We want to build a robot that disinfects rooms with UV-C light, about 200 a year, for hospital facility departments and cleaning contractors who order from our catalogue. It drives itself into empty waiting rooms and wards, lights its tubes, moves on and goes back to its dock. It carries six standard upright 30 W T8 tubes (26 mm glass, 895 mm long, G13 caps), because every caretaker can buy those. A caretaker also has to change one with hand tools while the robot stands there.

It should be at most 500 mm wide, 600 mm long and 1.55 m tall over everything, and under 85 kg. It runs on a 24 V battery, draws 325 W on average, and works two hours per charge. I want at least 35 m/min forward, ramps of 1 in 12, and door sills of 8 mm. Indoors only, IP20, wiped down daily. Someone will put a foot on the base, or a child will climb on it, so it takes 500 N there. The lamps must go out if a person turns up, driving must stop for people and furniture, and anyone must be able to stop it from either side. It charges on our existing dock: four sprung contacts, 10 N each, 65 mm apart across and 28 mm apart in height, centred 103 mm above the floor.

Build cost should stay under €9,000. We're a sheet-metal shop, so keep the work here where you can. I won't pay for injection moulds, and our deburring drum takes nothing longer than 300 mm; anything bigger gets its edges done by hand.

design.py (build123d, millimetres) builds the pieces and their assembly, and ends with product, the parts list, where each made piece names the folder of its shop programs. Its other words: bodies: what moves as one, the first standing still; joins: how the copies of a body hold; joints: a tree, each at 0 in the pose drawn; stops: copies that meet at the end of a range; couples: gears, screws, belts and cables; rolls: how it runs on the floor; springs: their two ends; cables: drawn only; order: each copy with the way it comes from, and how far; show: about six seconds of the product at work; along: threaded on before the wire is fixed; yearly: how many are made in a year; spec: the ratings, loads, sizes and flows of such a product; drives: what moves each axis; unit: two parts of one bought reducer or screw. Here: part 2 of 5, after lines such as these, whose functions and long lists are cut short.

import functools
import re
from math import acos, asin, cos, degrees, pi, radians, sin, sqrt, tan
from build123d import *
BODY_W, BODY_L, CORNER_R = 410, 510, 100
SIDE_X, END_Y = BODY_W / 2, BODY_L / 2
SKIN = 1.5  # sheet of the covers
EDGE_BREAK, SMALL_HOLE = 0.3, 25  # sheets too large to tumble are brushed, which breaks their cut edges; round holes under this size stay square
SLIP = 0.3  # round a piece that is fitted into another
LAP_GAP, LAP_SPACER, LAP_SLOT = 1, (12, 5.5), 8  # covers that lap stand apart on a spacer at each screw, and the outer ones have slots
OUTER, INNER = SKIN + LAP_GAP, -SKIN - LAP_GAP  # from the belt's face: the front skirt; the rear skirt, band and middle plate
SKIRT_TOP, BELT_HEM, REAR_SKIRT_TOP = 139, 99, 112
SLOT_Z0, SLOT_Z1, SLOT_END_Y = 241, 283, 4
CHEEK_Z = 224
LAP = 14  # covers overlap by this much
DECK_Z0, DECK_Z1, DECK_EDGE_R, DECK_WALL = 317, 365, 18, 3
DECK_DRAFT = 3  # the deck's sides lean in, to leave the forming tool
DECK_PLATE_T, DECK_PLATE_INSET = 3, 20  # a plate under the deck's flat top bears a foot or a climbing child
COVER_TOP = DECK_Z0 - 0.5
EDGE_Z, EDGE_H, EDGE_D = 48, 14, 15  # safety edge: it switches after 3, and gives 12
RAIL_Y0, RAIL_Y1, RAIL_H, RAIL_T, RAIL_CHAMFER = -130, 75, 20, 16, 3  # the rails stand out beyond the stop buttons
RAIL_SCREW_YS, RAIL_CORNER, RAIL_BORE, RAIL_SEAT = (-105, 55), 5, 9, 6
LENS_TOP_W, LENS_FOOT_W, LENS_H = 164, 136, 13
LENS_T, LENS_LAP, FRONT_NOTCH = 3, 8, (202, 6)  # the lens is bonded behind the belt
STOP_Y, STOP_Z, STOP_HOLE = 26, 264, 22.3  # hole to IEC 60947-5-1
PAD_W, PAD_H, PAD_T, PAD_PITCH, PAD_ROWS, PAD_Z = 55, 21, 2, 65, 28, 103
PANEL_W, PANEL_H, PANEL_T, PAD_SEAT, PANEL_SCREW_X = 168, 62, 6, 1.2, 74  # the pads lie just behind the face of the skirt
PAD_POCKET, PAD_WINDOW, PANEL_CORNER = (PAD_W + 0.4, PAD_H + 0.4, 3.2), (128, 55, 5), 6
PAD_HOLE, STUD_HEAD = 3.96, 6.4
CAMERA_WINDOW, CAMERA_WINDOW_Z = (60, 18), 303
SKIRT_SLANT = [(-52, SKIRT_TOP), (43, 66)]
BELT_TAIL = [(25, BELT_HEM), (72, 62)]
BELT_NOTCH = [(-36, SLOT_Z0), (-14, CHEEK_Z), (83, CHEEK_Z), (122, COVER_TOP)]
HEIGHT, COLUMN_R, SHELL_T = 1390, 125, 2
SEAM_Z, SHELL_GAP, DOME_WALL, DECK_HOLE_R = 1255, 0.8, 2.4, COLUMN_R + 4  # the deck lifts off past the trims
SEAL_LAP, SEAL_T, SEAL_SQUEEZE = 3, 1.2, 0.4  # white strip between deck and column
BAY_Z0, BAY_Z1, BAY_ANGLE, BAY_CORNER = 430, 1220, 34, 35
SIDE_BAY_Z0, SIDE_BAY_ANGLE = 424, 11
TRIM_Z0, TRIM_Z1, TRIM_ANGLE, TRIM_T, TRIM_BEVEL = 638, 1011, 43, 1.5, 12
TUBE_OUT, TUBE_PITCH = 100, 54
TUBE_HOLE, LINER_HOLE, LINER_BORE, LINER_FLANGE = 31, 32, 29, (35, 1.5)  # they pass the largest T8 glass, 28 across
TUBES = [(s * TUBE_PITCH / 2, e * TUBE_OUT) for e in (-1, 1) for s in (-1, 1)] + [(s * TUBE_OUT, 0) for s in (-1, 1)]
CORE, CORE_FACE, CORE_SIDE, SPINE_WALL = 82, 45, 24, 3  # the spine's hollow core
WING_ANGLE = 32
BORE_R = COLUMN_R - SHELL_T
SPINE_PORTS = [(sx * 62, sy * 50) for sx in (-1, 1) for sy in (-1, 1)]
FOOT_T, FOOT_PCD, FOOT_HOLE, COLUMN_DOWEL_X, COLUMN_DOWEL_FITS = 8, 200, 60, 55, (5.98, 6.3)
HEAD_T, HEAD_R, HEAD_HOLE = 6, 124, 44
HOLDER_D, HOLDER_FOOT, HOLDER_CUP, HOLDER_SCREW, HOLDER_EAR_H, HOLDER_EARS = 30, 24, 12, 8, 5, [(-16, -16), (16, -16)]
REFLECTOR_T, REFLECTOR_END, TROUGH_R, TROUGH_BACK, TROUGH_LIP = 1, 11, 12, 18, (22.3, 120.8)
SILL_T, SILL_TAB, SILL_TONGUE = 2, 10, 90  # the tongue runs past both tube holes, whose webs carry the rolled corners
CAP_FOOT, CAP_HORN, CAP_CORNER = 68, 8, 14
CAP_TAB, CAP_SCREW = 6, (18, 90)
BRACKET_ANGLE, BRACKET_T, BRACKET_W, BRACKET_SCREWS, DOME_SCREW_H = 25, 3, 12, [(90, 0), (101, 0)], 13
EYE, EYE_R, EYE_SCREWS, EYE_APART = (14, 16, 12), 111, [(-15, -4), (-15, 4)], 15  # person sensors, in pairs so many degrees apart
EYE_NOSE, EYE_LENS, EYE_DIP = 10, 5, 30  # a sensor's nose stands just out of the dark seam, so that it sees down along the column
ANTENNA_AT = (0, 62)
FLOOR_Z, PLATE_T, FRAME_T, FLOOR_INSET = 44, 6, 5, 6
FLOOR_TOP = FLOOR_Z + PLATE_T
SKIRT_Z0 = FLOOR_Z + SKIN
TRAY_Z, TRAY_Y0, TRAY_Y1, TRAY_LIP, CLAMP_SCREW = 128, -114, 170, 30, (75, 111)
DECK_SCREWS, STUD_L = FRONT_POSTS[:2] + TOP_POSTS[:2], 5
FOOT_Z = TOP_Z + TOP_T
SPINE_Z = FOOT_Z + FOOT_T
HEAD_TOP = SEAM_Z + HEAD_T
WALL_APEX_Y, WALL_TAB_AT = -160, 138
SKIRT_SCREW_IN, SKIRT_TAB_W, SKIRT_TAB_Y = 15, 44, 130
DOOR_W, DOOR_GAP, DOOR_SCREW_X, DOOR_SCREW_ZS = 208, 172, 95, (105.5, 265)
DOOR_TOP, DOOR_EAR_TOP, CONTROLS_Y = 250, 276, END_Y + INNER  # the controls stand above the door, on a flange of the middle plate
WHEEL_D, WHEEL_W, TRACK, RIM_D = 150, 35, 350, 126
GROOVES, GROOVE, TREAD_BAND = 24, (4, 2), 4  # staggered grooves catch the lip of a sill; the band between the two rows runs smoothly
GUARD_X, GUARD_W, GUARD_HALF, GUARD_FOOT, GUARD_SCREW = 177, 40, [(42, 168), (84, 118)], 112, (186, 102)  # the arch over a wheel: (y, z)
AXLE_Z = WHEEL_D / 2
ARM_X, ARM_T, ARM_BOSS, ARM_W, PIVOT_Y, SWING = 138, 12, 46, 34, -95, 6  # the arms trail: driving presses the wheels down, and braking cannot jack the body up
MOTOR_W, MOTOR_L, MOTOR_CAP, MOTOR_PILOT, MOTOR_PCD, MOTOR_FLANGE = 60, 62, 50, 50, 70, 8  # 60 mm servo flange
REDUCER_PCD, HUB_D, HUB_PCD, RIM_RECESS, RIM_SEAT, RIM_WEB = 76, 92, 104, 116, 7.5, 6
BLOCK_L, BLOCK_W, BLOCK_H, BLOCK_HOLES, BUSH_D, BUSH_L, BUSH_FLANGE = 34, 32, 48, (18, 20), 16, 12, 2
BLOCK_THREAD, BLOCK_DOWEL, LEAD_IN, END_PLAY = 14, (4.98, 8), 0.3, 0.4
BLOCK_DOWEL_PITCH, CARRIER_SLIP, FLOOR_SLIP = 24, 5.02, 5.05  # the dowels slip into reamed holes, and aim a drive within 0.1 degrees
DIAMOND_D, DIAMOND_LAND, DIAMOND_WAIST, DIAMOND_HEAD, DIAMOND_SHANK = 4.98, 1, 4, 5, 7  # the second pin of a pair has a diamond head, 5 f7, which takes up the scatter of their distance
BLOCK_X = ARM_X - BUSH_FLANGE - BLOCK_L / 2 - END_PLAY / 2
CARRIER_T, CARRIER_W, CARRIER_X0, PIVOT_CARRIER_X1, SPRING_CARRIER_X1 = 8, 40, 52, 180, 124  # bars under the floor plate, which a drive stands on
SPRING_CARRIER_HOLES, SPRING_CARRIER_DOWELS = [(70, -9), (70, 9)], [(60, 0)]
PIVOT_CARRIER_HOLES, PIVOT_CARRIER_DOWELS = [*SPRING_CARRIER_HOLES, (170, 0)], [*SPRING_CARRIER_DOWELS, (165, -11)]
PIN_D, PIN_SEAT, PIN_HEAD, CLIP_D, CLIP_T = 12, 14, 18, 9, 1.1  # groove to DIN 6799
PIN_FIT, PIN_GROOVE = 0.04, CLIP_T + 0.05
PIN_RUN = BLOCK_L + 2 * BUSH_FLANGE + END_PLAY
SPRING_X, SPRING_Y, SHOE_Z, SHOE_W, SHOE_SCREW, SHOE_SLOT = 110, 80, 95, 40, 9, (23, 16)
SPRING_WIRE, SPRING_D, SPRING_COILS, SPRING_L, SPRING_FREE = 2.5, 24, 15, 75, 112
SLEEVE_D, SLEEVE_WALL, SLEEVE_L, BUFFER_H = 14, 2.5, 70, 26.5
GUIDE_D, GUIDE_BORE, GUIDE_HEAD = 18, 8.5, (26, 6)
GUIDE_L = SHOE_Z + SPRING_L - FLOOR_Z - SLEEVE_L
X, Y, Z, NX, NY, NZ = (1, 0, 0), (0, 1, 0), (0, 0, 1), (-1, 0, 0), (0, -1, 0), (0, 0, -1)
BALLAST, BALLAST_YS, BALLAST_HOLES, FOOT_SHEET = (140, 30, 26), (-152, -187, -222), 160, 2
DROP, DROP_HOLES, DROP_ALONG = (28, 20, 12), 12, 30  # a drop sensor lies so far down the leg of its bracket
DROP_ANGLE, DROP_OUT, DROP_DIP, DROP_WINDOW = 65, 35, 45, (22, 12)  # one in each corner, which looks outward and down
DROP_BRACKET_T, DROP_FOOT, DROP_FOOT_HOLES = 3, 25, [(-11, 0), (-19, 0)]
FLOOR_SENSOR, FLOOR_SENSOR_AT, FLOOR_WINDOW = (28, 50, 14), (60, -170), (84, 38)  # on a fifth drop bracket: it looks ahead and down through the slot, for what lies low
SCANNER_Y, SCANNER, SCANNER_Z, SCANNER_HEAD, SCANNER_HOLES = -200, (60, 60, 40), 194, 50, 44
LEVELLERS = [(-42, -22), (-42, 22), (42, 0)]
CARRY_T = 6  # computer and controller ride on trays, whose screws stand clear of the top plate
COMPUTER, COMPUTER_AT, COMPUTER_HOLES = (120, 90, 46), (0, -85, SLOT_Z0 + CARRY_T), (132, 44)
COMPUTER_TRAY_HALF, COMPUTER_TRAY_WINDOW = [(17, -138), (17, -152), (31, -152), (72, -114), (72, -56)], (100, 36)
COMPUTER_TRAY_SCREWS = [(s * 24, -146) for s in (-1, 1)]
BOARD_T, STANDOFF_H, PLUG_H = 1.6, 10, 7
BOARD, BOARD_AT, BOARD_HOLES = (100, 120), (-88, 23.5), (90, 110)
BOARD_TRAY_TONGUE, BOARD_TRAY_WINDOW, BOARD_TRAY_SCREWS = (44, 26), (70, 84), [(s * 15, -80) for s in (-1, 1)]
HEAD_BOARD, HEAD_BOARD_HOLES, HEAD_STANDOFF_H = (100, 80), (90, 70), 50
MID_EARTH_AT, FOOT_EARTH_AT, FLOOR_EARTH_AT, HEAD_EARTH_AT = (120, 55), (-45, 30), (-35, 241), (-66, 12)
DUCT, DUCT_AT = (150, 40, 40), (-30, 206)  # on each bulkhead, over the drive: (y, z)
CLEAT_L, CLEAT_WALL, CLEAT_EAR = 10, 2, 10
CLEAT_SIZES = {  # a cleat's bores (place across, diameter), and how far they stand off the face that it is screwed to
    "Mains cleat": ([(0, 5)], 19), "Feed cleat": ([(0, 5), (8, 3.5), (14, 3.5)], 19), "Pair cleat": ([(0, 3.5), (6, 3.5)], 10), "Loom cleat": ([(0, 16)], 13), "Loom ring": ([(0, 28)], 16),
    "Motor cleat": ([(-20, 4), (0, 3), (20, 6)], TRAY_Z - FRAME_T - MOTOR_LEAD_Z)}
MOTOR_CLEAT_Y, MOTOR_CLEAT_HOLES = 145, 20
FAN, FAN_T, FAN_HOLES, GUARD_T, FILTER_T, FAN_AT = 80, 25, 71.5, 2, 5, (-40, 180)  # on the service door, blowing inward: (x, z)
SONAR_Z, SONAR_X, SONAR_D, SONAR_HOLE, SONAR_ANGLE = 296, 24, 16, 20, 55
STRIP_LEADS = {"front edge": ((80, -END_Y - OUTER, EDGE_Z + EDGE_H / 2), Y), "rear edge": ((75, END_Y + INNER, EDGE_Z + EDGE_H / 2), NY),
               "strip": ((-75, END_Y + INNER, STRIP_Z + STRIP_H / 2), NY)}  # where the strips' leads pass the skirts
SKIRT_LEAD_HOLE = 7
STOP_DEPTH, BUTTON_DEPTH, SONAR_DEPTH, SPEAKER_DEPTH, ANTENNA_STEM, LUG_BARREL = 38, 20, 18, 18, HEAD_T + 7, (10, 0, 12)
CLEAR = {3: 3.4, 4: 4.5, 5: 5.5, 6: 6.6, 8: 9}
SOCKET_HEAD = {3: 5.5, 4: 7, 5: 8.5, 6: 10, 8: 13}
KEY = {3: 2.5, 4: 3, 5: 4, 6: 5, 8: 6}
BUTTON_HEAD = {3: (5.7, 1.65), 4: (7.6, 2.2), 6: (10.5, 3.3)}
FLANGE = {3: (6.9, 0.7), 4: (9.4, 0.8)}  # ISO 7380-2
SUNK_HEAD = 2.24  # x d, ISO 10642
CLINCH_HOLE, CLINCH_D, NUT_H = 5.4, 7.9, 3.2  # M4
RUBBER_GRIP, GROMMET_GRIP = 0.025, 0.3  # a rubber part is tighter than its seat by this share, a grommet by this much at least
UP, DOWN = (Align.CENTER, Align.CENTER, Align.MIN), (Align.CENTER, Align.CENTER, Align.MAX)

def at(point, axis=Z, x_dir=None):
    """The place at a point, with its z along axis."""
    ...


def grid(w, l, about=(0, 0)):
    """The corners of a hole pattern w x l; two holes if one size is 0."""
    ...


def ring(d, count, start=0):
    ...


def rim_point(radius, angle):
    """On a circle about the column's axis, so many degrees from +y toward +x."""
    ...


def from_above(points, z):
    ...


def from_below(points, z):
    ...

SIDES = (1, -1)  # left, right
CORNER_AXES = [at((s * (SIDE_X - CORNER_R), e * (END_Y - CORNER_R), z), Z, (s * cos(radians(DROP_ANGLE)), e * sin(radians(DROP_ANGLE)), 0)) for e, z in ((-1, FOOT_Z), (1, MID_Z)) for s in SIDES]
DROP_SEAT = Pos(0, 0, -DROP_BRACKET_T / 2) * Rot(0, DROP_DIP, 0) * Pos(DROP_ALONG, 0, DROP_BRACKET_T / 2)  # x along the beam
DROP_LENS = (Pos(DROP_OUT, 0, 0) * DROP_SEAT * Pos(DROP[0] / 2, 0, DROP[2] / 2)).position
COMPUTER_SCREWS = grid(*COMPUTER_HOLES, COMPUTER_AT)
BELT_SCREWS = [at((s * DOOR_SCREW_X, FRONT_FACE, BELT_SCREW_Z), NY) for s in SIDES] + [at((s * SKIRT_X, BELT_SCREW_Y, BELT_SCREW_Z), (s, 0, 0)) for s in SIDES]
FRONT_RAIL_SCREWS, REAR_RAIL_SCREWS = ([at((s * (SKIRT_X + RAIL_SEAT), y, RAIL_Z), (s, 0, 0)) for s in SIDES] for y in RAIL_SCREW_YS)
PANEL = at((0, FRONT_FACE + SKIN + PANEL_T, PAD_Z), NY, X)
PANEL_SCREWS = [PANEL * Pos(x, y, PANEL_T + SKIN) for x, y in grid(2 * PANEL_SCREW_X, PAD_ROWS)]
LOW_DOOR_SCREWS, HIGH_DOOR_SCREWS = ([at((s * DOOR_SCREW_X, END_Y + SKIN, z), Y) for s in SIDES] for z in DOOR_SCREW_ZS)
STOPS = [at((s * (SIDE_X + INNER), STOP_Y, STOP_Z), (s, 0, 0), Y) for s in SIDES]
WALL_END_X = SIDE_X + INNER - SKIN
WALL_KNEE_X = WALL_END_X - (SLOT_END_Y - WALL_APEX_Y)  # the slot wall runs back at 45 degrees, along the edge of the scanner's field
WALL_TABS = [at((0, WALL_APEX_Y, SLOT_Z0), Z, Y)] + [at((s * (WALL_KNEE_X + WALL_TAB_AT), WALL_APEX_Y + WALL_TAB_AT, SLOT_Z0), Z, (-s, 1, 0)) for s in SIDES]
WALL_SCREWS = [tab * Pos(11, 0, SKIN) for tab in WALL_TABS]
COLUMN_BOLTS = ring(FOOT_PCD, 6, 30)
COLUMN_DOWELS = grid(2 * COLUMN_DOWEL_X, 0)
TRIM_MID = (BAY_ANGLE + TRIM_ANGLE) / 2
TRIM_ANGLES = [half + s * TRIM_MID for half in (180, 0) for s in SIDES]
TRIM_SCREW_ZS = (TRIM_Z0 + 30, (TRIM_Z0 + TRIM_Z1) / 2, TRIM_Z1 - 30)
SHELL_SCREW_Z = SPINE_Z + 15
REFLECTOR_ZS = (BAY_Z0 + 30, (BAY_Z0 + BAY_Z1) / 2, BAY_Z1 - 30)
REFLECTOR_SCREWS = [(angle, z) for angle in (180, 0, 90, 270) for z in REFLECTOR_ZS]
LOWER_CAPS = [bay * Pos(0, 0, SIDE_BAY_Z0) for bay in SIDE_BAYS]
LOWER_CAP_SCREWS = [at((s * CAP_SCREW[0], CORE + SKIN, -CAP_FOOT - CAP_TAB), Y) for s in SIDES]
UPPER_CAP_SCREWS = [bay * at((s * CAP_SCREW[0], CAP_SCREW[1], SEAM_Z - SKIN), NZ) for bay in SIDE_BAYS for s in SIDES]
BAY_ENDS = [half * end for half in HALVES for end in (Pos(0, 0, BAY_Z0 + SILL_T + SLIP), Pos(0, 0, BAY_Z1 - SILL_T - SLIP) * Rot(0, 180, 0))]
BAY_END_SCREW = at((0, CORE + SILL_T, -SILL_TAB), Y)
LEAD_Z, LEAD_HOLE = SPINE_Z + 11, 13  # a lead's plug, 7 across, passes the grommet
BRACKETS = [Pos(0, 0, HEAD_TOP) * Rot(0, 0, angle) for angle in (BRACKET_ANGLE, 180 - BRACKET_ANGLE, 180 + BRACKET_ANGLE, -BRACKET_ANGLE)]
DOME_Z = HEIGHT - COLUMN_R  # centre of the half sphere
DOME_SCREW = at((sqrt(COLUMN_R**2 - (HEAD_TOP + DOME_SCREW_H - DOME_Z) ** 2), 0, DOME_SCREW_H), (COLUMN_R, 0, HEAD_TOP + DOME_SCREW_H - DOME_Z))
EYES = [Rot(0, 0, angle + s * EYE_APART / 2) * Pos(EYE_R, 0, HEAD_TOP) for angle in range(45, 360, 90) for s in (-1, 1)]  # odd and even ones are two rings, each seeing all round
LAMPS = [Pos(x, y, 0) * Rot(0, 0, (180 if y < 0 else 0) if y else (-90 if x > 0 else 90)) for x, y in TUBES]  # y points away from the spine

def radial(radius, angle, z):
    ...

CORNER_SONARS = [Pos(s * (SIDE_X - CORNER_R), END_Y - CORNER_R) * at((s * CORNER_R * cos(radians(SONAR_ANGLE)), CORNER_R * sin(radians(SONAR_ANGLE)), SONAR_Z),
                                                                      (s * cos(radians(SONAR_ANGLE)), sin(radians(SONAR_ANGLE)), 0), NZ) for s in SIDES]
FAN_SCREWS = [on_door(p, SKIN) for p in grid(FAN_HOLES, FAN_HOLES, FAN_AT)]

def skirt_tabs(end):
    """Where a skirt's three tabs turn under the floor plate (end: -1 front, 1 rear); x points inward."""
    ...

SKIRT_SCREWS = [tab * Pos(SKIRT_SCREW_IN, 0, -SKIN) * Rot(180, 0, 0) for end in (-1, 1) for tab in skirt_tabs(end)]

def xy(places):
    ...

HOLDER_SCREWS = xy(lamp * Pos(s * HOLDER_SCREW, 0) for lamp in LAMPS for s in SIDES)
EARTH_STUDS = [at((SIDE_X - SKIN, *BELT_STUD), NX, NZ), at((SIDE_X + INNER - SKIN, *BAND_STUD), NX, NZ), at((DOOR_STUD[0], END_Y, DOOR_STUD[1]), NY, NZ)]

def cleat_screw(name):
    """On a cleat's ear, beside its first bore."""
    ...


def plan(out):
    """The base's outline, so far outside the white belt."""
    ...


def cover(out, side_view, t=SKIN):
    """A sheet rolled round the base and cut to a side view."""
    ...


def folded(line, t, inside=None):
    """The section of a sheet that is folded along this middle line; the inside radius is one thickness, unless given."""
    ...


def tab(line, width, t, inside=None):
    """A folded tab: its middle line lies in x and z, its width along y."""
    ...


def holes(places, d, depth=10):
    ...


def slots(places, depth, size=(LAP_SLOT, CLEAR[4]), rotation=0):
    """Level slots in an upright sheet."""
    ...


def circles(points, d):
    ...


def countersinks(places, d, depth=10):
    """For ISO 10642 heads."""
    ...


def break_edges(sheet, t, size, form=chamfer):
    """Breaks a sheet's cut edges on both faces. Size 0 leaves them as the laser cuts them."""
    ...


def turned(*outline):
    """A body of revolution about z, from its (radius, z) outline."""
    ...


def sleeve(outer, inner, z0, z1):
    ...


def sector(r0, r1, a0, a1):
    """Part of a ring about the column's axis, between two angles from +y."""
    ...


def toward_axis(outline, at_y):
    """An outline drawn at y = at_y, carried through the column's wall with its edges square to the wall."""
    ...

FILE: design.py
def make_drop_bracket():
    """Under z = 0; its leg points along the beam."""
    half = DROP_BRACKET_T / 2
    tip = (DROP_SEAT * Pos(DROP[0] / 2, 0, -half)).position
    with BuildPart() as bracket:
        add(tab([(-DROP_FOOT, -half), (0, -half), (tip.X, tip.Z)], DROP[1] + 2, DROP_BRACKET_T))
        holes(from_above(DROP_FOOT_HOLES, 0) + [DROP_SEAT * place for place in from_above(grid(0, DROP_HOLES), 0)], CLEAR[3], 5)
    return bracket.part


def make_computer_tray():
    """Its two ears reach out in front of the top plate; z = 0 on the middle plate."""
    with BuildPart() as tray:
        with BuildSketch() as outline:
            Polygon(*COMPUTER_TRAY_HALF, *[(-x, y) for x, y in COMPUTER_TRAY_HALF[::-1]], align=None)
            fillet(outline.vertices(), 3)
            with Locations(COMPUTER_AT[:2]):
                RectangleRounded(*COMPUTER_TRAY_WINDOW, 8, mode=Mode.SUBTRACT)
            circles(COMPUTER_TRAY_SCREWS, CLEAR[4])
            circles(COMPUTER_SCREWS, 4)
        extrude(amount=CARRY_T)
    return tray.part


def make_board_tray():
    """About the middle of the board; its tongue reaches out beside the top plate."""
    with BuildPart() as tray:
        with BuildSketch() as outline:
            Rectangle(*BOARD)
            with Locations((0, -BOARD[1] / 2)):
                Rectangle(*BOARD_TRAY_TONGUE, align=(Align.CENTER, Align.MAX))
            fillet(outline.vertices(), 3)
            RectangleRounded(*BOARD_TRAY_WINDOW, 8, mode=Mode.SUBTRACT)
            circles(BOARD_TRAY_SCREWS, CLEAR[4])
            circles(grid(*BOARD_HOLES), 3)
        extrude(amount=CARRY_T)
    return tray.part


def make_scanner_plate():
    with BuildPart() as plate:
        with BuildSketch():
            RectangleRounded(102, 64, 6)
            SlotOverall(42, 16, mode=Mode.SUBTRACT)
            circles(LEVELLERS, CLEAR[4])
            circles(grid(SCANNER_HOLES, SCANNER_HOLES), CLEAR[4])
        extrude(amount=FRAME_T)
    return plate.part


# ================================================================ Running gear
def make_swing_arm():
    """Symmetric about its length, so that one piece serves both sides."""
    tail = SPRING_Y + SHOE_SCREW / 2
    with BuildPart() as arm:
        with BuildSketch() as outline:
            with Locations((0, (PIVOT_Y + tail) / 2)):
                SlotCenterToCenter(tail - PIVOT_Y, ARM_W, rotation=90)
            Circle(ARM_BOSS)
            fillet([v for v in outline.vertices() if abs(v.Y) < ARM_BOSS and abs(abs(v.X) - ARM_W / 2) < 0.01], 20)
            circles([(0, 0)], MOTOR_PILOT)
            circles([(0, PIVOT_Y)], PIN_SEAT)
            circles(ring(MOTOR_PCD, 4, 45), 5)
            circles(ring(REDUCER_PCD, 4) + grid(0, 2 * SHOE_SCREW, (0, SPRING_Y)), CLEAR[5])
        extrude(amount=ARM_T)
        chamfer([e for e in arm.edges().filter_by(GeomType.CIRCLE) if e.is_closed and e.radius > 6], LEAD_IN)
    return arm.part


def make_pivot_block():
    with BuildPart() as block:
        Box(BLOCK_L, BLOCK_W, BLOCK_H, align=UP)
        holes([at((0, 0, AXLE_Z - FLOOR_Z), X)], BUSH_D, BLOCK_L)
        chamfer(block.edges().filter_by(GeomType.CIRCLE), LEAD_IN)
        holes(from_below(grid(*BLOCK_HOLES), 0), 6, BLOCK_THREAD)
        holes(from_below(grid(*BLOCK_HOLES), 0), 5, BLOCK_THREAD + 3)
        holes(from_below(grid(BLOCK_DOWEL_PITCH, 0), 0), *BLOCK_DOWEL)
        holes(from_below(grid(BLOCK_DOWEL_PITCH, 0), 0), 4.8, BLOCK_DOWEL[1] + 0.6)
    return block.part


def carrier_outline(x1, dowels):
    with BuildSketch() as outline:
        with Locations(((CARRIER_X0 + x1) / 2, 0)):
            RectangleRounded(x1 - CARRIER_X0, CARRIER_W, 5)
        circles(dowels, BLOCK_DOWEL[0])
    return outline.sketch


def make_pivot_carrier():
    """Bridges the floor plate's opening under the pivot block; x = 0 in the middle of the robot."""
    with BuildPart() as carrier:
        with BuildSketch():
            add(carrier_outline(PIVOT_CARRIER_X1, PIVOT_CARRIER_DOWELS))
            circles(grid(*BLOCK_HOLES, (BLOCK_X, 0)), CLEAR[6])
            circles(grid(BLOCK_DOWEL_PITCH, 0, (BLOCK_X, 0)), CARRIER_SLIP)
        extrude(amount=CARRIER_T)
        countersinks(from_below(PIVOT_CARRIER_HOLES, 0), 6)
    return carrier.part


def make_spring_carrier():
    """Takes the guide bolt, so that the spring stays caught when the drive is taken out."""
    with BuildPart() as carrier:
        with BuildSketch():
            add(carrier_outline(SPRING_CARRIER_X1, SPRING_CARRIER_DOWELS))
            circles([(SPRING_X, 0)], 8)
        extrude(amount=CARRIER_T)
        countersinks(from_below(SPRING_CARRIER_HOLES, 0), 6)
    return carrier.part


def make_pivot_pin():
    """z = 0 on the arm's inner face. The seat is pressed into the arm; the shank runs in the bushes."""
    run, seat, head, groove = (PIN_D - PIN_FIT) / 2, (PIN_SEAT + PIN_FIT) / 2, PIN_HEAD / 2, -PIN_RUN - PIN_GROOVE
    with BuildPart() as pin:
        add(turned((0, groove - 3), (run - 1, groove - 3), (run, groove - 2), (run, groove), (CLIP_D / 2, groove), (CLIP_D / 2, -PIN_RUN), (run, -PIN_RUN), (run, 0.5),
                   (seat - 0.4, 0.5), (seat, 1.5), (seat, ARM_T), (head, ARM_T), (head, ARM_T + 3.5), (head - 0.5, ARM_T + 4), (0, ARM_T + 4)))
    return pin.part


def make_spring_shoe():
    """About the middle of its face on the arm."""
    shelf, reach = SHOE_Z - AXLE_Z - FRAME_T / 2, ARM_X - SPRING_X
    with BuildPart() as shoe:
        add(tab([(-FRAME_T / 2, -10), (-FRAME_T / 2, shelf), (-reach - 14, shelf)], SHOE_W, FRAME_T))
        with BuildSketch(Plane.XY.offset(shelf)):
            with Locations((-reach, 0)):
                SlotOverall(*SHOE_SLOT, rotation=90)
        extrude(amount=FRAME_T, both=True, mode=Mode.SUBTRACT)
        holes([at((0, s * SHOE_SCREW, 0), X) for s in SIDES], 5)
    return shoe.part


def make_guide_sleeve():
    with BuildPart() as tube:
        Cylinder(SLEEVE_D / 2, SLEEVE_L, align=UP)
        Hole(SLEEVE_D / 2 - SLEEVE_WALL)
    return tube.part


def make_spring_guide():
    shank, head, top = GUIDE_D / 2, GUIDE_HEAD[0] / 2, GUIDE_L + GUIDE_HEAD[1]
    with BuildPart() as guide:
        add(turned((0, 0), (shank - 0.3, 0), (shank, 0.3), (shank, GUIDE_L), (head, GUIDE_L), (head, top - 0.5), (head - 0.5, top), (0, top)))
        Hole(GUIDE_BORE / 2)
    return guide.part


def make_spring():
    with BuildPart() as spring:
        Cylinder(SPRING_D / 2, SPRING_L, align=UP)
        Hole(SPRING_D / 2 - SPRING_WIRE)
    return spring.part


def make_rim():
    out, recess, bore, web_top = RIM_D / 2, RIM_RECESS / 2, HUB_D / 2, RIM_SEAT + RIM_WEB
    with BuildPart() as rim:
        add(turned((recess + 0.5, 0), (out, 0), (out, WHEEL_W), (recess + 0.5, WHEEL_W), (recess, WHEEL_W - 0.5), (recess, web_top), (bore, web_top),
                   (bore, RIM_SEAT + 0.5), (bore + 0.5, RIM_SEAT), (recess, RIM_SEAT), (recess, 0.5)))
        holes(from_above(ring(HUB_PCD, 8), web_top), CLEAR[4])
    return rim.part


def make_tread():
    with BuildPart() as tread:
        Cylinder(WHEEL_D / 2, WHEEL_W, align=UP)
        fillet(tread.edges().filter_by(GeomType.CIRCLE), 4)
        Hole(RIM_D / 2)
        for side, way in ((0, 1), (WHEEL_W, -1)):
            with BuildSketch(Plane.XY.offset(side)):
                with PolarLocations(WHEEL_D / 2, GROOVES, way * 90 / GROOVES):
                    RectangleRounded(2 * GROOVE[1], GROOVE[0], 1)
            extrude(amount=way * (WHEEL_W - TREAD_BAND) / 2, mode=Mode.SUBTRACT)
    return tread.part


def make_wheel_guard(edge=EDGE_BREAK):
    """Stands over a wheel on the floor plate, and keeps what the tread carries from the electrics; about the wheel's middle plane."""
    foot = FLOOR_TOP + SKIN / 2
    half = [*GUARD_HALF, (GUARD_HALF[-1][0], foot), (GUARD_FOOT, foot)]
    with BuildPart() as guard:
        extrude(Plane.YZ * folded([(-y, z) for y, z in half[::-1]] + half, SKIN, 2 * SKIN), GUARD_W / 2, both=True)
        break_edges(guard, SKIN, edge)
        holes(from_above(grid(0, 2 * GUARD_SCREW[1], (GUARD_SCREW[0] - GUARD_X, 0)), foot), CLEAR[4])
        holes(from_above(grid(0, 2 * PIVOT_Y, (PIVOT_CARRIER_HOLES[-1][0] - GUARD_X, 0)), foot), CLEAR[8])  # over the tip of a carrier screw
    return guard.part


# ================================================================ Covers of the base (origin on the floor, under the column)
def turned_under(end, out, edge):
    """A skirt's tabs, for a skirt so far outside the belt."""
    with BuildPart(mode=Mode.PRIVATE) as foot:
        add(tab([(SKIN / 2 - out, 10), (SKIN / 2 - out, -SKIN / 2), (SKIRT_SCREW_IN + 8, -SKIN / 2)], SKIRT_TAB_W, SKIN))
        break_edges(foot, SKIN, edge)
    with Locations(*skirt_tabs(end)):
        add(foot.part)
    holes([screw for screw in SKIRT_SCREWS if screw.position.Y * end > 0], CLEAR[4], 3)


def make_front_skirt(edge=EDGE_BREAK):
    with BuildPart() as skirt:
        add(cover(OUTER, [(-BODY_L, SKIRT_Z0), (RAIL_Y1, SKIRT_Z0), (RAIL_Y1, SKIRT_SLANT[1][1]), *SKIRT_SLANT[::-1], (-BODY_L, SKIRT_TOP)]))
        with BuildSketch(Plane(PANEL).offset(PANEL_T)):
            RectangleRounded(*PAD_WINDOW)
        extrude(amount=SKIN, mode=Mode.SUBTRACT)
        break_edges(skirt, SKIN, edge)
        turned_under(-1, OUTER, edge)
        slots(BELT_SCREWS + REAR_RAIL_SCREWS, 10)
        holes(PANEL_SCREWS, CLEAR[4])
        holes(FRONT_RAIL_SCREWS, CLINCH_HOLE)
        holes([at(*STRIP_LEADS["front edge"])], SKIRT_LEAD_HOLE)
    return skirt.part


def make_rear_skirt(edge=EDGE_BREAK):
    with BuildPart() as skirt:
        add(cover(INNER, [(BELT_TAIL[0][0] - LAP, SKIRT_Z0), (BODY_L, SKIRT_Z0), (BODY_L, REAR_SKIRT_TOP), (BELT_TAIL[0][0] - LAP, REAR_SKIRT_TOP)]))
        with Locations((0, END_Y, CLAMP_SCREW[1] - 7)):  # behind the door, a key reaches the battery clamp
            Box(DOOR_GAP, 10, 20, align=UP, mode=Mode.SUBTRACT)
        break_edges(skirt, SKIN, edge)
        turned_under(1, INNER, edge)
        holes(LOW_DOOR_SCREWS + REAR_RAIL_SCREWS, CLINCH_HOLE, 14)
        holes([at(*STRIP_LEADS["rear edge"]), at(*STRIP_LEADS["strip"])], SKIRT_LEAD_HOLE)
    return skirt.part


def lens_outline(lap=0):
    foot, top = LENS_FOOT_W / 2 + lap, LENS_TOP_W / 2 + 1.25 * lap
    with BuildSketch() as outline:
        Polygon((-foot, -LENS_H - lap), (foot, -LENS_H - lap), (top, 0), (-top, 0), align=None)
    return outline.sketch


def make_belt(edge=EDGE_BREAK):
    """One white sheet all round the base, open behind for the service door."""
    hem = [(-BODY_L, SKIRT_TOP - LAP), *[(y - 4, z - LAP) for y, z in SKIRT_SLANT], (SKIRT_SLANT[1][0] - 4, EDGE_Z), (BELT_TAIL[1][0], EDGE_Z), *BELT_TAIL[::-1], (BODY_L, BELT_HEM)]
    with BuildPart() as belt:
        add(cover(0, [*hem, (BODY_L, COVER_TOP), *BELT_NOTCH[::-1], (-BODY_L, SLOT_Z0)]))
        with Locations((0, END_Y, 0)):
            Box(DOOR_GAP, 10, DECK_Z0, align=UP, mode=Mode.SUBTRACT)
        extrude(at((0, -END_Y, SLOT_Z0), NY, X) * lens_outline(), LENS_T, both=True, mode=Mode.SUBTRACT)
        holes(BELT_SCREWS, CLINCH_HOLE)
        with Locations((0, -END_Y, PAD_Z)):  # behind the skirt, for the contact panel
            Box(PANEL_W + 4, 10, PANEL_H + 4, mode=Mode.SUBTRACT)
        holes(CORNER_SONARS, SONAR_HOLE)
        holes(EARTH_STUDS[:1], 4)
        beam_z = DROP_LENS.Z - (CORNER_R - DROP_LENS.X) * tan(radians(DROP_DIP))
        slots([corner * at((CORNER_R, 0, beam_z), X) for corner in CORNER_AXES[2:]], 5, DROP_WINDOW, 90)
        break_edges(belt, SKIN, edge)
        slots(LOW_DOOR_SCREWS + HIGH_DOOR_SCREWS + REAR_RAIL_SCREWS, 12)
    return belt.part


def make_band(edge=EDGE_BREAK):
    """The black brow over the scanner slot, with a cheek at each side for a stop button."""
    (front_y, _), _, (rear_y, _), (top_y, _) = BELT_NOTCH
    with BuildPart() as band:
        add(cover(INNER, [(-BODY_L, SLOT_Z1), (SLOT_END_Y, SLOT_Z1), (SLOT_END_Y, SLOT_Z0), (front_y - LAP, SLOT_Z0), (front_y - LAP, CHEEK_Z - LAP),
                                 (rear_y + LAP / 2, CHEEK_Z - LAP), (top_y + LAP, COVER_TOP), (-BODY_L, COVER_TOP)]))
        holes(STOPS, STOP_HOLE)
        holes(EARTH_STUDS[1:2], 4)
        slots([at((0, -END_Y, CAMERA_WINDOW_Z), NY)], 5, CAMERA_WINDOW)
        break_edges(band, SKIN, edge)
    return band.part


def make_slot_ceiling(edge=EDGE_BREAK):
    with BuildPart() as ceiling:
        with BuildSketch():
            add(plan(INNER - SKIN))
            Polygon((-WALL_KNEE_X, WALL_APEX_Y), (WALL_KNEE_X, WALL_APEX_Y), (WALL_END_X, SLOT_END_Y), (BODY_W, SLOT_END_Y), (BODY_W, BODY_L),
                    (-BODY_W, BODY_L), (-BODY_W, SLOT_END_Y), (-WALL_END_X, SLOT_END_Y), align=None, mode=Mode.SUBTRACT)
            beam_x = DROP_LENS.X + (FOOT_Z + DROP_LENS.Z - SLOT_Z1 - SKIN / 2) / tan(radians(DROP_DIP))
            with Locations(*[corner * Pos(beam_x, 0, -FOOT_Z) for corner in CORNER_AXES[:2]]):  # the drop sensors look out through the slot
                SlotOverall(*DROP_WINDOW, mode=Mode.SUBTRACT)
            with Locations((FLOOR_SENSOR_AT[0], -END_Y - INNER)):  # and so does the floor sensor
                RectangleRounded(FLOOR_WINDOW[0], 2 * FLOOR_WINDOW[1], 5, mode=Mode.SUBTRACT)
        extrude(amount=SKIN)
        break_edges(ceiling, SKIN, edge)
    return ceiling.part

def make_slot_wall(edge=EDGE_BREAK):
    knee, lean, tab_w = WALL_KNEE_X - SKIN / 2 * tan(radians(22.5)), SKIN / 2 * sqrt(0.5), 24
    half = [(knee, WALL_APEX_Y + SKIN / 2), (WALL_END_X - lean, SLOT_END_Y + lean)]
    with BuildPart() as foot:
        add(tab([(SKIN / 2, 10), (SKIN / 2, SKIN / 2), (18, SKIN / 2)], tab_w, SKIN))
        break_edges(foot, SKIN, edge)
    with BuildPart() as wall:
        extrude(Plane.XY.offset(SLOT_Z0) * folded([(-x, y) for x, y in half[::-1]] + half, SKIN), SLOT_Z1 + 8 - SLOT_Z0)
        if edge:  # the upright ends stay square, where the band is welded on
            chamfer([*wall.edges().group_by(Axis.Z)[0], *wall.edges().group_by(Axis.Z)[-1]], edge)
        with Locations(*WALL_TABS):
            Box(10, tab_w + 2 * SKIN, 3 * SKIN, align=UP, mode=Mode.SUBTRACT)
            add(foot.part)
        holes(WALL_SCREWS, CLEAR[4], 3)
    return wall.part


def make_service_door():
    """It carries only the fan, whose lead unplugs, and its earth strap."""
    with BuildPart() as door:
        with BuildSketch(Plane.XZ.offset(-END_Y)):
            with Locations((0, (BELT_HEM + DOOR_EAR_TOP) / 2)):
                RectangleRounded(DOOR_W, DOOR_EAR_TOP - BELT_HEM, 4)
            with Locations((0, DOOR_EAR_TOP)):
                RectangleRounded(DOOR_GAP, 2 * (DOOR_EAR_TOP - DOOR_TOP), 4, mode=Mode.SUBTRACT)
            for k in range(-4, 5):  # fan grille
                with Locations((FAN_AT[0], FAN_AT[1] + 7.5 * k)):
                    SlotOverall(2 * round(sqrt(37**2 - (7.5 * k) ** 2)), 4.5, mode=Mode.SUBTRACT)
        extrude(amount=-SKIN)
        holes(LOW_DOOR_SCREWS + HIGH_DOOR_SCREWS + FAN_SCREWS, CLEAR[4])
        holes(EARTH_STUDS[2:], 4)
    return door.part


def deck_form(inset, z0=0):
    """The deck's outer body, or the room in it, from z0 up."""
    top, slope = DECK_Z1 - DECK_Z0 - inset, tan(radians(DECK_DRAFT))
    with BuildPart() as form:
        extrude(Plane.XY.offset(z0) * plan(-inset - z0 * slope), top - z0, taper=DECK_DRAFT)
        fillet(form.edges().group_by(Axis.Z)[-1], DECK_EDGE_R - inset)
    return form.part


def make_deck():
    with BuildPart() as deck:
        add(deck_form(0))
        add(deck_form(DECK_WALL, -1), mode=Mode.SUBTRACT)
        Hole(DECK_HOLE_R)
        countersinks(from_above(DECK_SCREWS, DECK_Z1 - DECK_Z0), 3)
    return deck.part


def make_deck_plate(edge=EDGE_BREAK):
    """Bonded under the deck with an elastic adhesive, which lets the plastic swell; it lies on fifteen posts."""
    with BuildPart() as plate:
        with BuildSketch():
            add(plan(-DECK_PLATE_INSET))
            Circle(DECK_HOLE_R + 2, mode=Mode.SUBTRACT)
            circles(DECK_SCREWS, CLEAR[3])
        extrude(amount=DECK_PLATE_T)
        break_edges(plate, DECK_PLATE_T, edge)
    return plate.part


def make_side_rail():
    mid = (RAIL_Y0 + RAIL_Y1) / 2
    with BuildPart() as rail:
        with BuildSketch():
            RectangleRounded(RAIL_Y1 - RAIL_Y0, RAIL_H, RAIL_CORNER)
        extrude(amount=RAIL_T)
        chamfer(rail.edges().group_by(Axis.Z)[-1], RAIL_CHAMFER)
        with Locations(*[(y - mid, 0, RAIL_T) for y in RAIL_SCREW_YS]):
            CounterBoreHole(CLEAR[4] / 2, RAIL_BORE / 2, RAIL_T - RAIL_SEAT)
    return rail.part


def make_contact_panel():
    with BuildPart() as panel:
        with BuildSketch():
            RectangleRounded(PANEL_W, PANEL_H, PANEL_CORNER)
        extrude(amount=PANEL_T)
        chamfer(panel.edges().group_by(Axis.Z)[-1], 1)
        with BuildSketch(Plane.XY.offset(PANEL_T)):
            with Locations(*grid(PAD_PITCH, PAD_ROWS)):
                RectangleRounded(*PAD_POCKET)
        extrude(amount=-PAD_SEAT, mode=Mode.SUBTRACT)
        holes(from_above(grid(PAD_PITCH, PAD_ROWS) + grid(2 * PANEL_SCREW_X, PAD_ROWS), PANEL_T), CLEAR[4])
    return panel.part


def make_contact_pad():
    with BuildPart() as pad:
        with BuildSketch():
            RectangleRounded(PAD_W, PAD_H, 3)
        extrude(amount=PAD_T)
        with Locations((0, 0, PAD_T)):
            CounterSinkHole(PAD_HOLE / 2, STUD_HEAD / 2, PAD_T, 90)
    return pad.part


def make_status_lens():
    with BuildPart() as lens:
        extrude(lens_outline(LENS_LAP), LENS_T)
    return lens.part


# ================================================================ Column (origin on the floor unless said otherwise)
def core_outline(inset):
    mitre = inset * 0.4
    quarter = [(CORE - inset, CORE_SIDE - mitre / 2), (CORE_FACE - mitre * 1.3, CORE - inset)]
    half = quarter + [(-x, y) for x, y in quarter[::-1]]
    return half + [(-x, -y) for x, y in half]


def spine_section():
    """A hollow core for the leads, four wings that wall the lamp bays and carry the shells, and four screw ports."""
    tip, root = Vector(rim_point(BORE_R, WING_ANGLE)), Vector(CORE_FACE, CORE)
    across = Vector((tip - root).Y, -(tip - root).X).normalized() * SPINE_WALL
    with BuildSketch() as wing:
        Polygon(root - (tip - root) * 0.04, root + across - (tip - root) * 0.04, tip + across - (tip - root) * 0.05, tip, align=None)
        add(sector(BORE_R - SPINE_WALL, BORE_R, WING_ANGLE, TRIM_ANGLE))
    with BuildSketch() as section:
        add(wing.sketch)
        mirror(about=Plane.YZ)
        mirror(about=Plane.XZ)
        Polygon(*core_outline(0), align=None)
        Polygon(*core_outline(SPINE_WALL), align=None, mode=Mode.SUBTRACT)
        with Locations(*SPINE_PORTS):
            Circle(6)
        circles(SPINE_PORTS, 5)
    return section.sketch


def lead_hole(lamp):
    """Where a lower holder's lead passes into the spine."""
    return lamp * at((0, CORE - TUBE_OUT, LEAD_Z), Y)


def make_spine():
    with BuildPart() as spine:
        extrude(Plane.XY.offset(SPINE_Z) * spine_section(), SEAM_Z - SPINE_Z, dir=Z)
        holes(from_above(SPINE_PORTS, SEAM_Z) + from_below(SPINE_PORTS, SPINE_Z), 6, 18)
        holes([radial(BORE_R, a, z) for a in TRIM_ANGLES for z in (SHELL_SCREW_Z, *TRIM_SCREW_ZS)], 3, 5)
        holes([radial(CORE, *screw) for screw in REFLECTOR_SCREWS] + [cap * screw for cap in LOWER_CAPS for screw in LOWER_CAP_SCREWS], 3, 8)
        holes([end * BAY_END_SCREW for end in BAY_ENDS], 3, 6)
        holes([lead_hole(lamp) for lamp in LAMPS], LEAD_HOLE, 5)
    return spine.part


def make_foot_plate():
    with BuildPart() as plate:
        with BuildSketch():
            Circle(BORE_R - 1)
            circles([(0, 0)], FOOT_HOLE)
            circles(COLUMN_BOLTS, CLEAR[8])
            circles(COLUMN_DOWELS, COLUMN_DOWEL_FITS[1])
            circles([FOOT_EARTH_AT], 4)
        extrude(amount=FOOT_T)
        countersinks(from_below(SPINE_PORTS, 0), 6)
        countersinks(from_below(HOLDER_SCREWS, 0), 3)
    return plate.part


def make_head_plate():
    """Its dark edge is the seam under the dome. The tubes are changed through it."""
    with BuildPart() as plate:
        with BuildSketch():
            Circle(HEAD_R)
            circles([(0, 0)], HEAD_HOLE)
            circles(TUBES, LINER_HOLE)
            with Locations(*[eye * Pos(-EYE[0] / 2 - 0.5, 0, -HEAD_TOP) for eye in EYES]):
                Rectangle(2 * EYE[0], EYE_NOSE + 2 * SLIP, align=(Align.MIN, Align.CENTER), mode=Mode.SUBTRACT)
            circles([ANTENNA_AT], 6.5)
            circles([HEAD_EARTH_AT], 4)
            circles(xy(lamp * Pos(p) for lamp in LAMPS for p in HOLDER_EARS) + xy(eye * Pos(p) for eye in EYES for p in EYE_SCREWS) + grid(*HEAD_BOARD_HOLES), 3)
            circles(xy(bracket * Pos(p) for bracket in BRACKETS for p in BRACKET_SCREWS) + xy(UPPER_CAP_SCREWS), 3)
        extrude(amount=HEAD_T)
        countersinks(from_above(SPINE_PORTS, HEAD_T), 6)
    return plate.part


def make_column_shell(edge=EDGE_BREAK):
    """Half of the white column, with the opening of a bay."""
    width, depth = rim_point(COLUMN_R, BAY_ANGLE)
    with BuildSketch() as window:
        with Locations((0, (BAY_Z0 + BAY_Z1) / 2)):
            RectangleRounded(2 * width, BAY_Z1 - BAY_Z0, BAY_CORNER)
    with BuildPart() as shell:
        extrude(Plane.XY.offset(SPINE_Z) * sector(BORE_R, COLUMN_R, SIDE_BAY_ANGLE - 90, 90 - SIDE_BAY_ANGLE), SEAM_Z - SPINE_Z - SHELL_GAP, dir=Z)
        add(toward_axis(window.face(), depth), mode=Mode.SUBTRACT)
        break_edges(shell, SHELL_T, edge, fillet)
        holes([radial(COLUMN_R, s * TRIM_MID, z) for s in SIDES for z in (SHELL_SCREW_Z, *TRIM_SCREW_ZS)], CLEAR[3], 5)
    return shell.part


def make_trim(edge=EDGE_BREAK):
    """About its middle height, on +y; its bevelled corners lie at +x."""
    half_angle, half_l = (TRIM_ANGLE - BAY_ANGLE) / 2, (TRIM_Z1 - TRIM_Z0) / 2
    half_w = rim_point(COLUMN_R + TRIM_T, half_angle)[0]
    with BuildPart() as trim:
        extrude(sector(COLUMN_R, COLUMN_R + TRIM_T, -half_angle, half_angle), half_l, both=True)
        with BuildSketch(Plane.XZ):
            with Locations(*grid(0, 2 * half_l, (half_w, 0))):
                Rectangle(TRIM_BEVEL * sqrt(2), TRIM_BEVEL * sqrt(2), rotation=45)
        extrude(amount=-2 * COLUMN_R, mode=Mode.SUBTRACT)
        break_edges(trim, TRIM_T, edge)
        holes([radial(COLUMN_R, 0, z - TRIM_SCREW_ZS[1]) for z in TRIM_SCREW_ZS], CLEAR[3], 5)
    return trim.part


def make_reflector(edge=EDGE_BREAK):
    with BuildPart() as reflector:
        with BuildSketch():
            RectangleRounded(2 * CORE_FACE - 2, BAY_Z1 - BAY_Z0 - 2 * REFLECTOR_END, 2)
            circles([(0, z - REFLECTOR_ZS[1]) for z in REFLECTOR_ZS], CLEAR[3])
        extrude(amount=REFLECTOR_T)
        break_edges(reflector, REFLECTOR_T, edge)
    return reflector.part


def make_side_reflector(edge=EDGE_BREAK):
    """A trough on +y, whose lips back the horns of the side caps."""
    back, lip = CORE + REFLECTOR_T / 2, TROUGH_LIP
    with BuildPart() as trough:
        section = folded([(-lip[0], lip[1]), (-TROUGH_BACK, back), (TROUGH_BACK, back), lip], REFLECTOR_T, TROUGH_R)
        extrude(Plane.XY.offset(SIDE_BAY_Z0) * section, BAY_Z1 - SIDE_BAY_Z0, dir=Z)
        break_edges(trough, REFLECTOR_T, edge)
        holes([radial(CORE, 0, z) for z in REFLECTOR_ZS], CLEAR[3], 5)
    return trough.part


def across_bay(line, width, t=SKIN):
    """A folded strip whose middle line lies in y and z."""
    return Rot(0, 0, 90) * tab(line, width, t)


def make_bay_end():
    """The sill of a bay, on +y; z = 0 on its top. It follows the opening up into the round corners, and its tongue lies over the shell's edge."""
    lip_x, lip_y = rim_point(BORE_R - SLIP, WING_ANGLE - 0.2)
    tab_w = 18
    with BuildPart() as blank:
        with BuildSketch(Plane.XZ.offset(-CORE)):
            with Locations((0, -SILL_T)):
                RectangleRounded(2 * (rim_point(BORE_R, BAY_ANGLE)[0] + SILL_T), 100, BAY_CORNER + SILL_T, align=(Align.CENTER, Align.MIN))
        extrude(amount=CORE - COLUMN_R)
        with BuildSketch():
            with BuildLine():
                Polyline((-lip_x, lip_y), (SLIP - CORE_FACE, CORE + SLIP), (CORE_FACE - SLIP, CORE + SLIP), (lip_x, lip_y))
                RadiusArc((lip_x, lip_y), (-lip_x, lip_y), SLIP - BORE_R)
            make_face()
            tongue = degrees(asin(SILL_TONGUE / 2 / COLUMN_R))
            add(sector(BORE_R - 2, COLUMN_R - 0.5, -tongue, tongue))
            circles(grid(TUBE_PITCH, 0, (0, TUBE_OUT)), TUBE_HOLE)
            with Locations((0, CORE)):
                Rectangle(tab_w + 2 * SILL_T, 6 * SILL_T, mode=Mode.SUBTRACT)
        extrude(amount=BAY_CORNER, both=True, mode=Mode.INTERSECT)
    with BuildPart() as sill:
        thicken([face for face in blank.faces() if face.normal_at().Z < -0.1], -SILL_T)
        add(across_bay([(CORE + SILL_T / 2, -SILL_TAB - 6), (CORE + SILL_T / 2, -SILL_T / 2), (CORE + 10, -SILL_T / 2)], tab_w, SILL_T))
        holes([BAY_END_SCREW], CLEAR[3])
    return sill.part


def side_cap(length, *tail):
    """The flat white strip that closes a side bay's end, on +y; z = 0 at the end of the opening. Its far end turns in toward the spine."""
    half_w, face = rim_point(COLUMN_R, SIDE_BAY_ANGLE)
    with BuildPart() as cap:
        add(across_bay([(face - SKIN / 2, CAP_HORN), (face - SKIN / 2, SKIN / 2 - length), *tail], 2 * half_w - 1.6))
        with BuildSketch(Plane.XZ.offset(-face)):
            RectangleRounded(2 * half_w - 3, 40, CAP_CORNER, align=(Align.CENTER, Align.MIN))
        extrude(amount=SKIN, mode=Mode.SUBTRACT)
    return cap.part


def make_lower_side_cap():
    with BuildPart() as cap:
        add(side_cap(CAP_FOOT, (CORE + SKIN / 2, SKIN / 2 - CAP_FOOT), (CORE + SKIN / 2, -CAP_FOOT - 2 * CAP_TAB)))
        with BuildSketch():  # it straddles the lamp holder's foot
            with Locations((0, CORE)):
                SlotCenterToCenter(2 * (TUBE_OUT - CORE), HOLDER_FOOT + 2, rotation=90)
        extrude(amount=-2 * CAP_FOOT, mode=Mode.SUBTRACT)
        holes(LOWER_CAP_SCREWS, CLEAR[3], 5)
    return cap.part


def make_upper_side_cap():
    length = SEAM_Z - BAY_Z1
    with BuildPart() as cap:
        add(side_cap(length, (CORE + SLIP, SKIN / 2 - length)))
        holes([Pos(0, TUBE_OUT, 0)], TUBE_HOLE, length + 1)
        holes(from_above(grid(2 * CAP_SCREW[0], 0, (0, CAP_SCREW[1])), -length), CLEAR[3], 5)
    return cap.part


def make_head_bracket():
    """On +x, z = 0 on the head plate: its leg takes a dome screw."""
    half, out = BRACKET_T / 2, DOME_SCREW.z_axis.direction
    screw, slope = DOME_SCREW.position - out * (DOME_WALL + 0.35 + half), out.Z / out.X
    leg = [(screw.X - slope * (z - screw.Z), z) for z in (half, screw.Z + 5)]
    with BuildPart() as bracket:
        add(tab([(BRACKET_SCREWS[0][0] - BRACKET_W / 2, half), *leg], BRACKET_W, BRACKET_T))
        holes(from_above(BRACKET_SCREWS, BRACKET_T), CLEAR[3], 5)
        holes([DOME_SCREW], 3, 8)
    return bracket.part


def dome_form(radius, z0):
    # A half sphere on a short skirt, which opens by 3 degrees to leave the tool
    with BuildPart() as form:
        with BuildSketch(Plane.XZ):
            with BuildLine():
                start = (radius * cos(radians(3)), radius * sin(radians(3)))
                ThreePointArc(start, (radius * sqrt(0.5), radius * sqrt(0.5)), (0, radius))
                Polyline((0, radius), (0, z0), (start[0] + (start[1] - z0) * tan(radians(3)), z0), start)
            make_face()
        revolve(axis=Axis.Z)
    return form.part


def make_dome():
    """About the centre of its sphere."""
    with BuildPart() as dome:
        add(dome_form(COLUMN_R, HEAD_TOP + SLIP - DOME_Z))
        add(dome_form(COLUMN_R - DOME_WALL, -10), mode=Mode.SUBTRACT)
        countersinks([Pos(0, 0, -DOME_Z) * bracket * DOME_SCREW for bracket in BRACKETS], 3, 5)
    return dome.part


def bare_board(size, pattern):
    with BuildPart() as board:
        with BuildSketch():
            RectangleRounded(*size, 3)
            circles(grid(*pattern), 3.2)
        extrude(amount=BOARD_T)
    return board.part


def make_controller_board():
    return bare_board(BOARD, BOARD_HOLES)


def make_head_board():
    return bare_board(HEAD_BOARD, HEAD_BOARD_HOLES)


# ================================================================ Bought: fasteners
def hex_socket(key, z, depth):
    with BuildPart() as socket:
        with BuildSketch(Plane.XY.offset(z)):
            RegularPolygon(key / 2, 6, major_radius=False)
        extrude(amount=-depth)
    return socket.part


def shank(d, length):
    return [(0, -length), (0.38 * d, -length), (d / 2, 0.12 * d - length)]


@functools.cache
def socket_screw(d, length):
    head = SOCKET_HEAD[d] / 2
    with BuildPart() as screw:
        add(turned(*shank(d, length), (d / 2, 0), (head, 0), (head, 0.9 * d), (0.9 * head, d), (0, d)))
        add(hex_socket(KEY[d], d, 0.55 * d), mode=Mode.SUBTRACT)
    return screw.part


@functools.cache
def button_screw(d, length):
    head, high = BUTTON_HEAD[d]
    with BuildPart() as screw:
        add(turned(*shank(d, length), (d / 2, 0), (head / 2, 0), (head / 2, 0.15 * high), (0.42 * head, 0.55 * high), (0.24 * head, high), (0, high)))
        add(hex_socket(0.63 * d, high, 0.6 * high), mode=Mode.SUBTRACT)
    return screw.part


@functools.cache
def earthing_screw(d, length):
    """A button head on a flange, whose teeth bite through the coat; they are not drawn"""
    flange, t = FLANGE[d]
    with BuildPart() as screw:
        add(button_screw(d, length))
        add(turned((d / 2, 0), (flange / 2, 0), (flange / 2, t / 2), (flange / 2 - t / 2, t), (d / 2, t)))
    return screw.part


@functools.cache
def sunk_screw(d, length):
    head = SUNK_HEAD * d / 2
    with BuildPart() as screw:
        add(turned(*shank(d, length), (d / 2, d / 2 - head), (head, 0), (0, 0)))
        add(hex_socket(0.65 * d, 0, 0.4 * d), mode=Mode.SUBTRACT)
    return screw.part


def hexagon(flats, high, bore):
    with BuildPart() as nut:
        with BuildSketch():
            RegularPolygon(flats / 2, 6, major_radius=False)
            Circle(bore / 2, mode=Mode.SUBTRACT)
        extrude(amount=high)
    return nut.part


def make_levelling_screw():
    with BuildPart() as screw:
        add(turned(*shank(4, 60), (2, 0), (0, 0)))
        with BuildSketch():
            RegularPolygon(3.5, 6, major_radius=False)
        extrude(amount=2.8)
    return screw.part


def make_lock_nut():
    with BuildPart() as nut:
        add(hexagon(7, NUT_H, 4))
        add(turned((2, NUT_H), (3.3, NUT_H), (2.8, 5), (2, 5)))
    return nut.part


def make_clinch_nut():
    return turned((2, -0.9), (CLINCH_HOLE / 2, -0.9), (CLINCH_HOLE / 2, 0), (CLINCH_D / 2, 0), (CLINCH_D / 2, 2), (2, 2))


def dowel(d, length):
    return turned((0, 0), (0.4 * d, 0), (d / 2, 0.1 * d), (d / 2, length - 0.1 * d), (0.4 * d, length), (0, length))


def make_diamond_pin():
    """z = 0 between the round shank and the head. It is pressed in with x toward the round pin of its pair, so that only the two lands locate."""
    radius, tip = DIAMOND_D / 2, DIAMOND_D / 10
    half = [(DIAMOND_LAND / 2, -radius), (DIAMOND_LAND / 2, -sqrt(radius**2 - (DIAMOND_LAND / 2) ** 2)), (DIAMOND_WAIST / 2, 0)]
    half += [(x, -y) for x, y in half[1::-1]]
    with BuildPart() as pin:
        add(turned((0, 0), (radius, 0), (radius, DIAMOND_HEAD - tip), (radius - tip, DIAMOND_HEAD), (0, DIAMOND_HEAD)))
        with BuildSketch():
            Polygon(*half, *[(-x, -y) for x, y in half], align=None)
        extrude(amount=DIAMOND_HEAD, mode=Mode.INTERSECT)
        add(turned((0, -DIAMOND_SHANK), (2, -DIAMOND_SHANK), (2.5, 0.5 - DIAMOND_SHANK), (2.5, 0), (0, 0)))
    return pin.part


def standoff(flats, high, stud):
    """Hexagon spacer with a stud below and an M3 thread above."""
    with BuildPart() as post:
        with BuildSketch():
            RegularPolygon(flats / 2, 6, major_radius=False)
        extrude(amount=high)
        Cylinder(stud / 2, STUD_L, align=DOWN)
        holes([Pos(0, 0, high)], 3, 8)
    return post.part


def make_e_clip():
    with BuildPart() as clip:
        with BuildSketch():
            Circle(18.5 / 2)
            Circle(CLIP_D / 2, mode=Mode.SUBTRACT)
            Polygon((0, -3.8), (3, -3.8), (10, -6), (10, 6), (3, 3.8), (0, 3.8), align=None, mode=Mode.SUBTRACT)
        extrude(amount=CLIP_T)
    return clip.part


def make_pivot_bush():
    return turned((PIN_D / 2, -BUSH_L), (BUSH_D / 2 - 0.4, -BUSH_L), (BUSH_D / 2, 0.8 - BUSH_L), (BUSH_D / 2, 0), (11, 0), (11, BUSH_FLANGE), (PIN_D / 2, BUSH_FLANGE))


def make_ring_lug():
    with BuildPart() as lug:
        with BuildSketch():
            with Locations((5, 0)):
                SlotCenterToCenter(10, 8)
            circles([(0, 0)], 4.3)
        extrude(amount=1)
        with Locations(LUG_BARREL):
            Cylinder(2.75, LUG_BARREL[2], align=DOWN)
    return lug.part


def grommet(w, l, corner, t):
    """Lines an opening of w x l in a plate; z = 0 on the plate's top."""
    with BuildPart() as liner:
        for grow, amount, mode in ((max(GROMMET_GRIP, RUBBER_GRIP * min(w, l) / 2), -t, Mode.ADD), (3, 1.5, Mode.ADD), (-1.5, None, Mode.SUBTRACT)):
            with BuildSketch():
                Circle(w / 2 + grow) if 2 * corner == w else RectangleRounded(w + 2 * grow, l + 2 * grow, corner + grow)
            extrude(amount=amount or t + 2, both=not amount, mode=mode)
    return liner.part


def make_deck_seal():
    """A strip of L section, pressed in between deck and column; z = 0 on the deck."""
    inside, stem, flat = COLUMN_R - SEAL_SQUEEZE, DECK_HOLE_R + SEAL_SQUEEZE, rim_point(COLUMN_R, SIDE_BAY_ANGLE)[1] - SEAL_SQUEEZE
    with BuildPart() as seal:
        add(turned((0, -DECK_WALL - 1), (stem, -DECK_WALL - 1), (stem, 0), (DECK_HOLE_R + SEAL_LAP, 0), (DECK_HOLE_R, SEAL_T), (0, SEAL_T)))
        with BuildSketch():
            Circle(inside)
            Rectangle(2 * flat, 2 * COLUMN_R, mode=Mode.INTERSECT)
        extrude(amount=2 * DECK_WALL, both=True, mode=Mode.SUBTRACT)
    return seal.part


def make_tube_liner():
    """Keeps the glass off the head plate; z = 0 on the plate."""
    bore, outer, (flange, t) = LINER_BORE / 2, LINER_HOLE / 2 * (1 + RUBBER_GRIP), LINER_FLANGE
    return turned((bore, -HEAD_T), (outer, -HEAD_T), (outer, 0), (flange / 2, 0), (flange / 2, t), (bore + 1, t), (bore, 0))


def make_lap_spacer():
    outer, bore = LAP_SPACER[0] / 2, LAP_SPACER[1] / 2
    return turned((bore, 0), (outer, 0), (outer, 0.2), (outer - 1.5, LAP_GAP), (bore, LAP_GAP))


def make_pad_stud():
    """z = 0 on the pad's face. The head holds it, and its ribbed neck is pressed into the copper."""
    return turned((0, 0), (STUD_HEAD / 2, 0), (2, STUD_HEAD / 2 - 2), (2, 15.5), (1.55, 16), (0, 16))


def make_earth_stud():
    """Pressed in before the cover is coated; z = 0 on the cover's outer face, where its head lies flush."""
    return turned((0, 0), (2, 0), (2, 9.5), (1.55, 10), (0, 10))


def make_lifting_eye():
    """DIN 580 M8."""
    with BuildPart() as eye:
        add(turned(*shank(8, 13), (4, 0), (10, 0), (10, 3), (6, 7), (0, 7)))
        with Locations((0, 0, 18)):
            Torus(14, 4, rotation=(0, 90, 0))
    return eye.part


def make_duct():
    """Slotted wiring duct with its lid on; z = 0 under its base."""
    length, width, high = DUCT
    with BuildPart() as duct:
        Box(*DUCT, align=UP)
        with Locations((0, 0, high / 2)):
            Box(length, width - 3, high - 3, mode=Mode.SUBTRACT)
            with GridLocations(12.5, 1, 11, 1):
                Box(5, width, high - 14, mode=Mode.SUBTRACT)
    return duct.part


def cleat_body(name):
    """A cable clamp, drawn snapped shut on its leads, which run along x; z = 0 on the face that it stands on."""
    bores, lift = CLEAT_SIZES[name]
    left, right = bores[0][0] - bores[0][1] / 2 - CLEAT_WALL, bores[-1][0] + bores[-1][1] / 2 + CLEAT_WALL
    with BuildPart() as body:
        with BuildSketch(Plane.YZ):
            with Locations((left, 0)):
                Rectangle(right - left, lift, align=Align.MIN)
            for across, d in bores:
                with Locations((across, lift)):
                    Circle(d / 2 + CLEAT_WALL)
            for across, d in bores:
                circles([(across, lift)], d)
        extrude(amount=CLEAT_L / 2, both=True)
    return body.part


def cleat(name):
    screw = cleat_screw(name)
    with BuildPart() as clamp:
        add(cleat_body(name))
        with Locations(screw):
            Box(CLEAT_L, CLEAT_EAR, FOOT_SHEET, align=DOWN)
        holes([screw], CLEAR[4], FOOT_SHEET)
    return clamp.part


def make_motor_cleat():
    """Takes the pull of a motor's three leads, which move with the suspension, off their plugs."""
    with BuildPart() as clamp:
        add(cleat_body("Motor cleat"))
        holes(from_below(grid(0, MOTOR_CLEAT_HOLES), 0), 4, 9)
    return clamp.part


# ================================================================ Bought: drives (z = 0 on the motor's flange, +z toward the wheel)
def sockets(table, d=9):
    """A keyed socket behind each mouth."""
    with Locations(*[at(*socket) for socket in table.values()]):
        Cylinder(d / 2, 9, align=DOWN)
        with Locations((d / 2, 0, 0)):
            Box(1.6, 1.6, 9, align=DOWN)


def glands(table, d):
    """Where a flying lead leaves its unit."""
    with Locations(*[at(*gland) for gland in table.values()]):
        Cylinder(d / 2, 7, align=DOWN)


def motor_section():
    with BuildSketch() as section:
        Rectangle(MOTOR_W, MOTOR_W)
        chamfer(section.vertices(), 17.5)
    return section.sketch


def make_motor_case():
    with BuildPart() as case:
        extrude(motor_section(), -MOTOR_L)
        with BuildSketch():
            RectangleRounded(MOTOR_W, MOTOR_W, 4)
            circles(ring(MOTOR_PCD, 4, 45), CLEAR[5])
        extrude(amount=-MOTOR_FLANGE)
        Cylinder(MOTOR_PILOT / 2 - 0.015, 3, align=UP)
        add(turned((0, -MOTOR_L), (5, -MOTOR_L), (5, -60), (11, -60), (11, -53), (26, -53), (26, -9), (16, -9), (16, 0), (8.5, 0), (8.5, 3), (0, 3)), mode=Mode.SUBTRACT)
    return case.part


def make_motor_stator():
    with BuildPart() as stator:
        with BuildSketch(Plane.XY.offset(-45)):
            Circle(26)
            Circle(14.5, mode=Mode.SUBTRACT)
            with PolarLocations(18, 12):
                Rectangle(9, 1.5, mode=Mode.SUBTRACT)
        extrude(amount=28)
        add([sleeve(48, 32, z, z + 6) for z in (-51, -17)])  # winding heads
    return stator.part
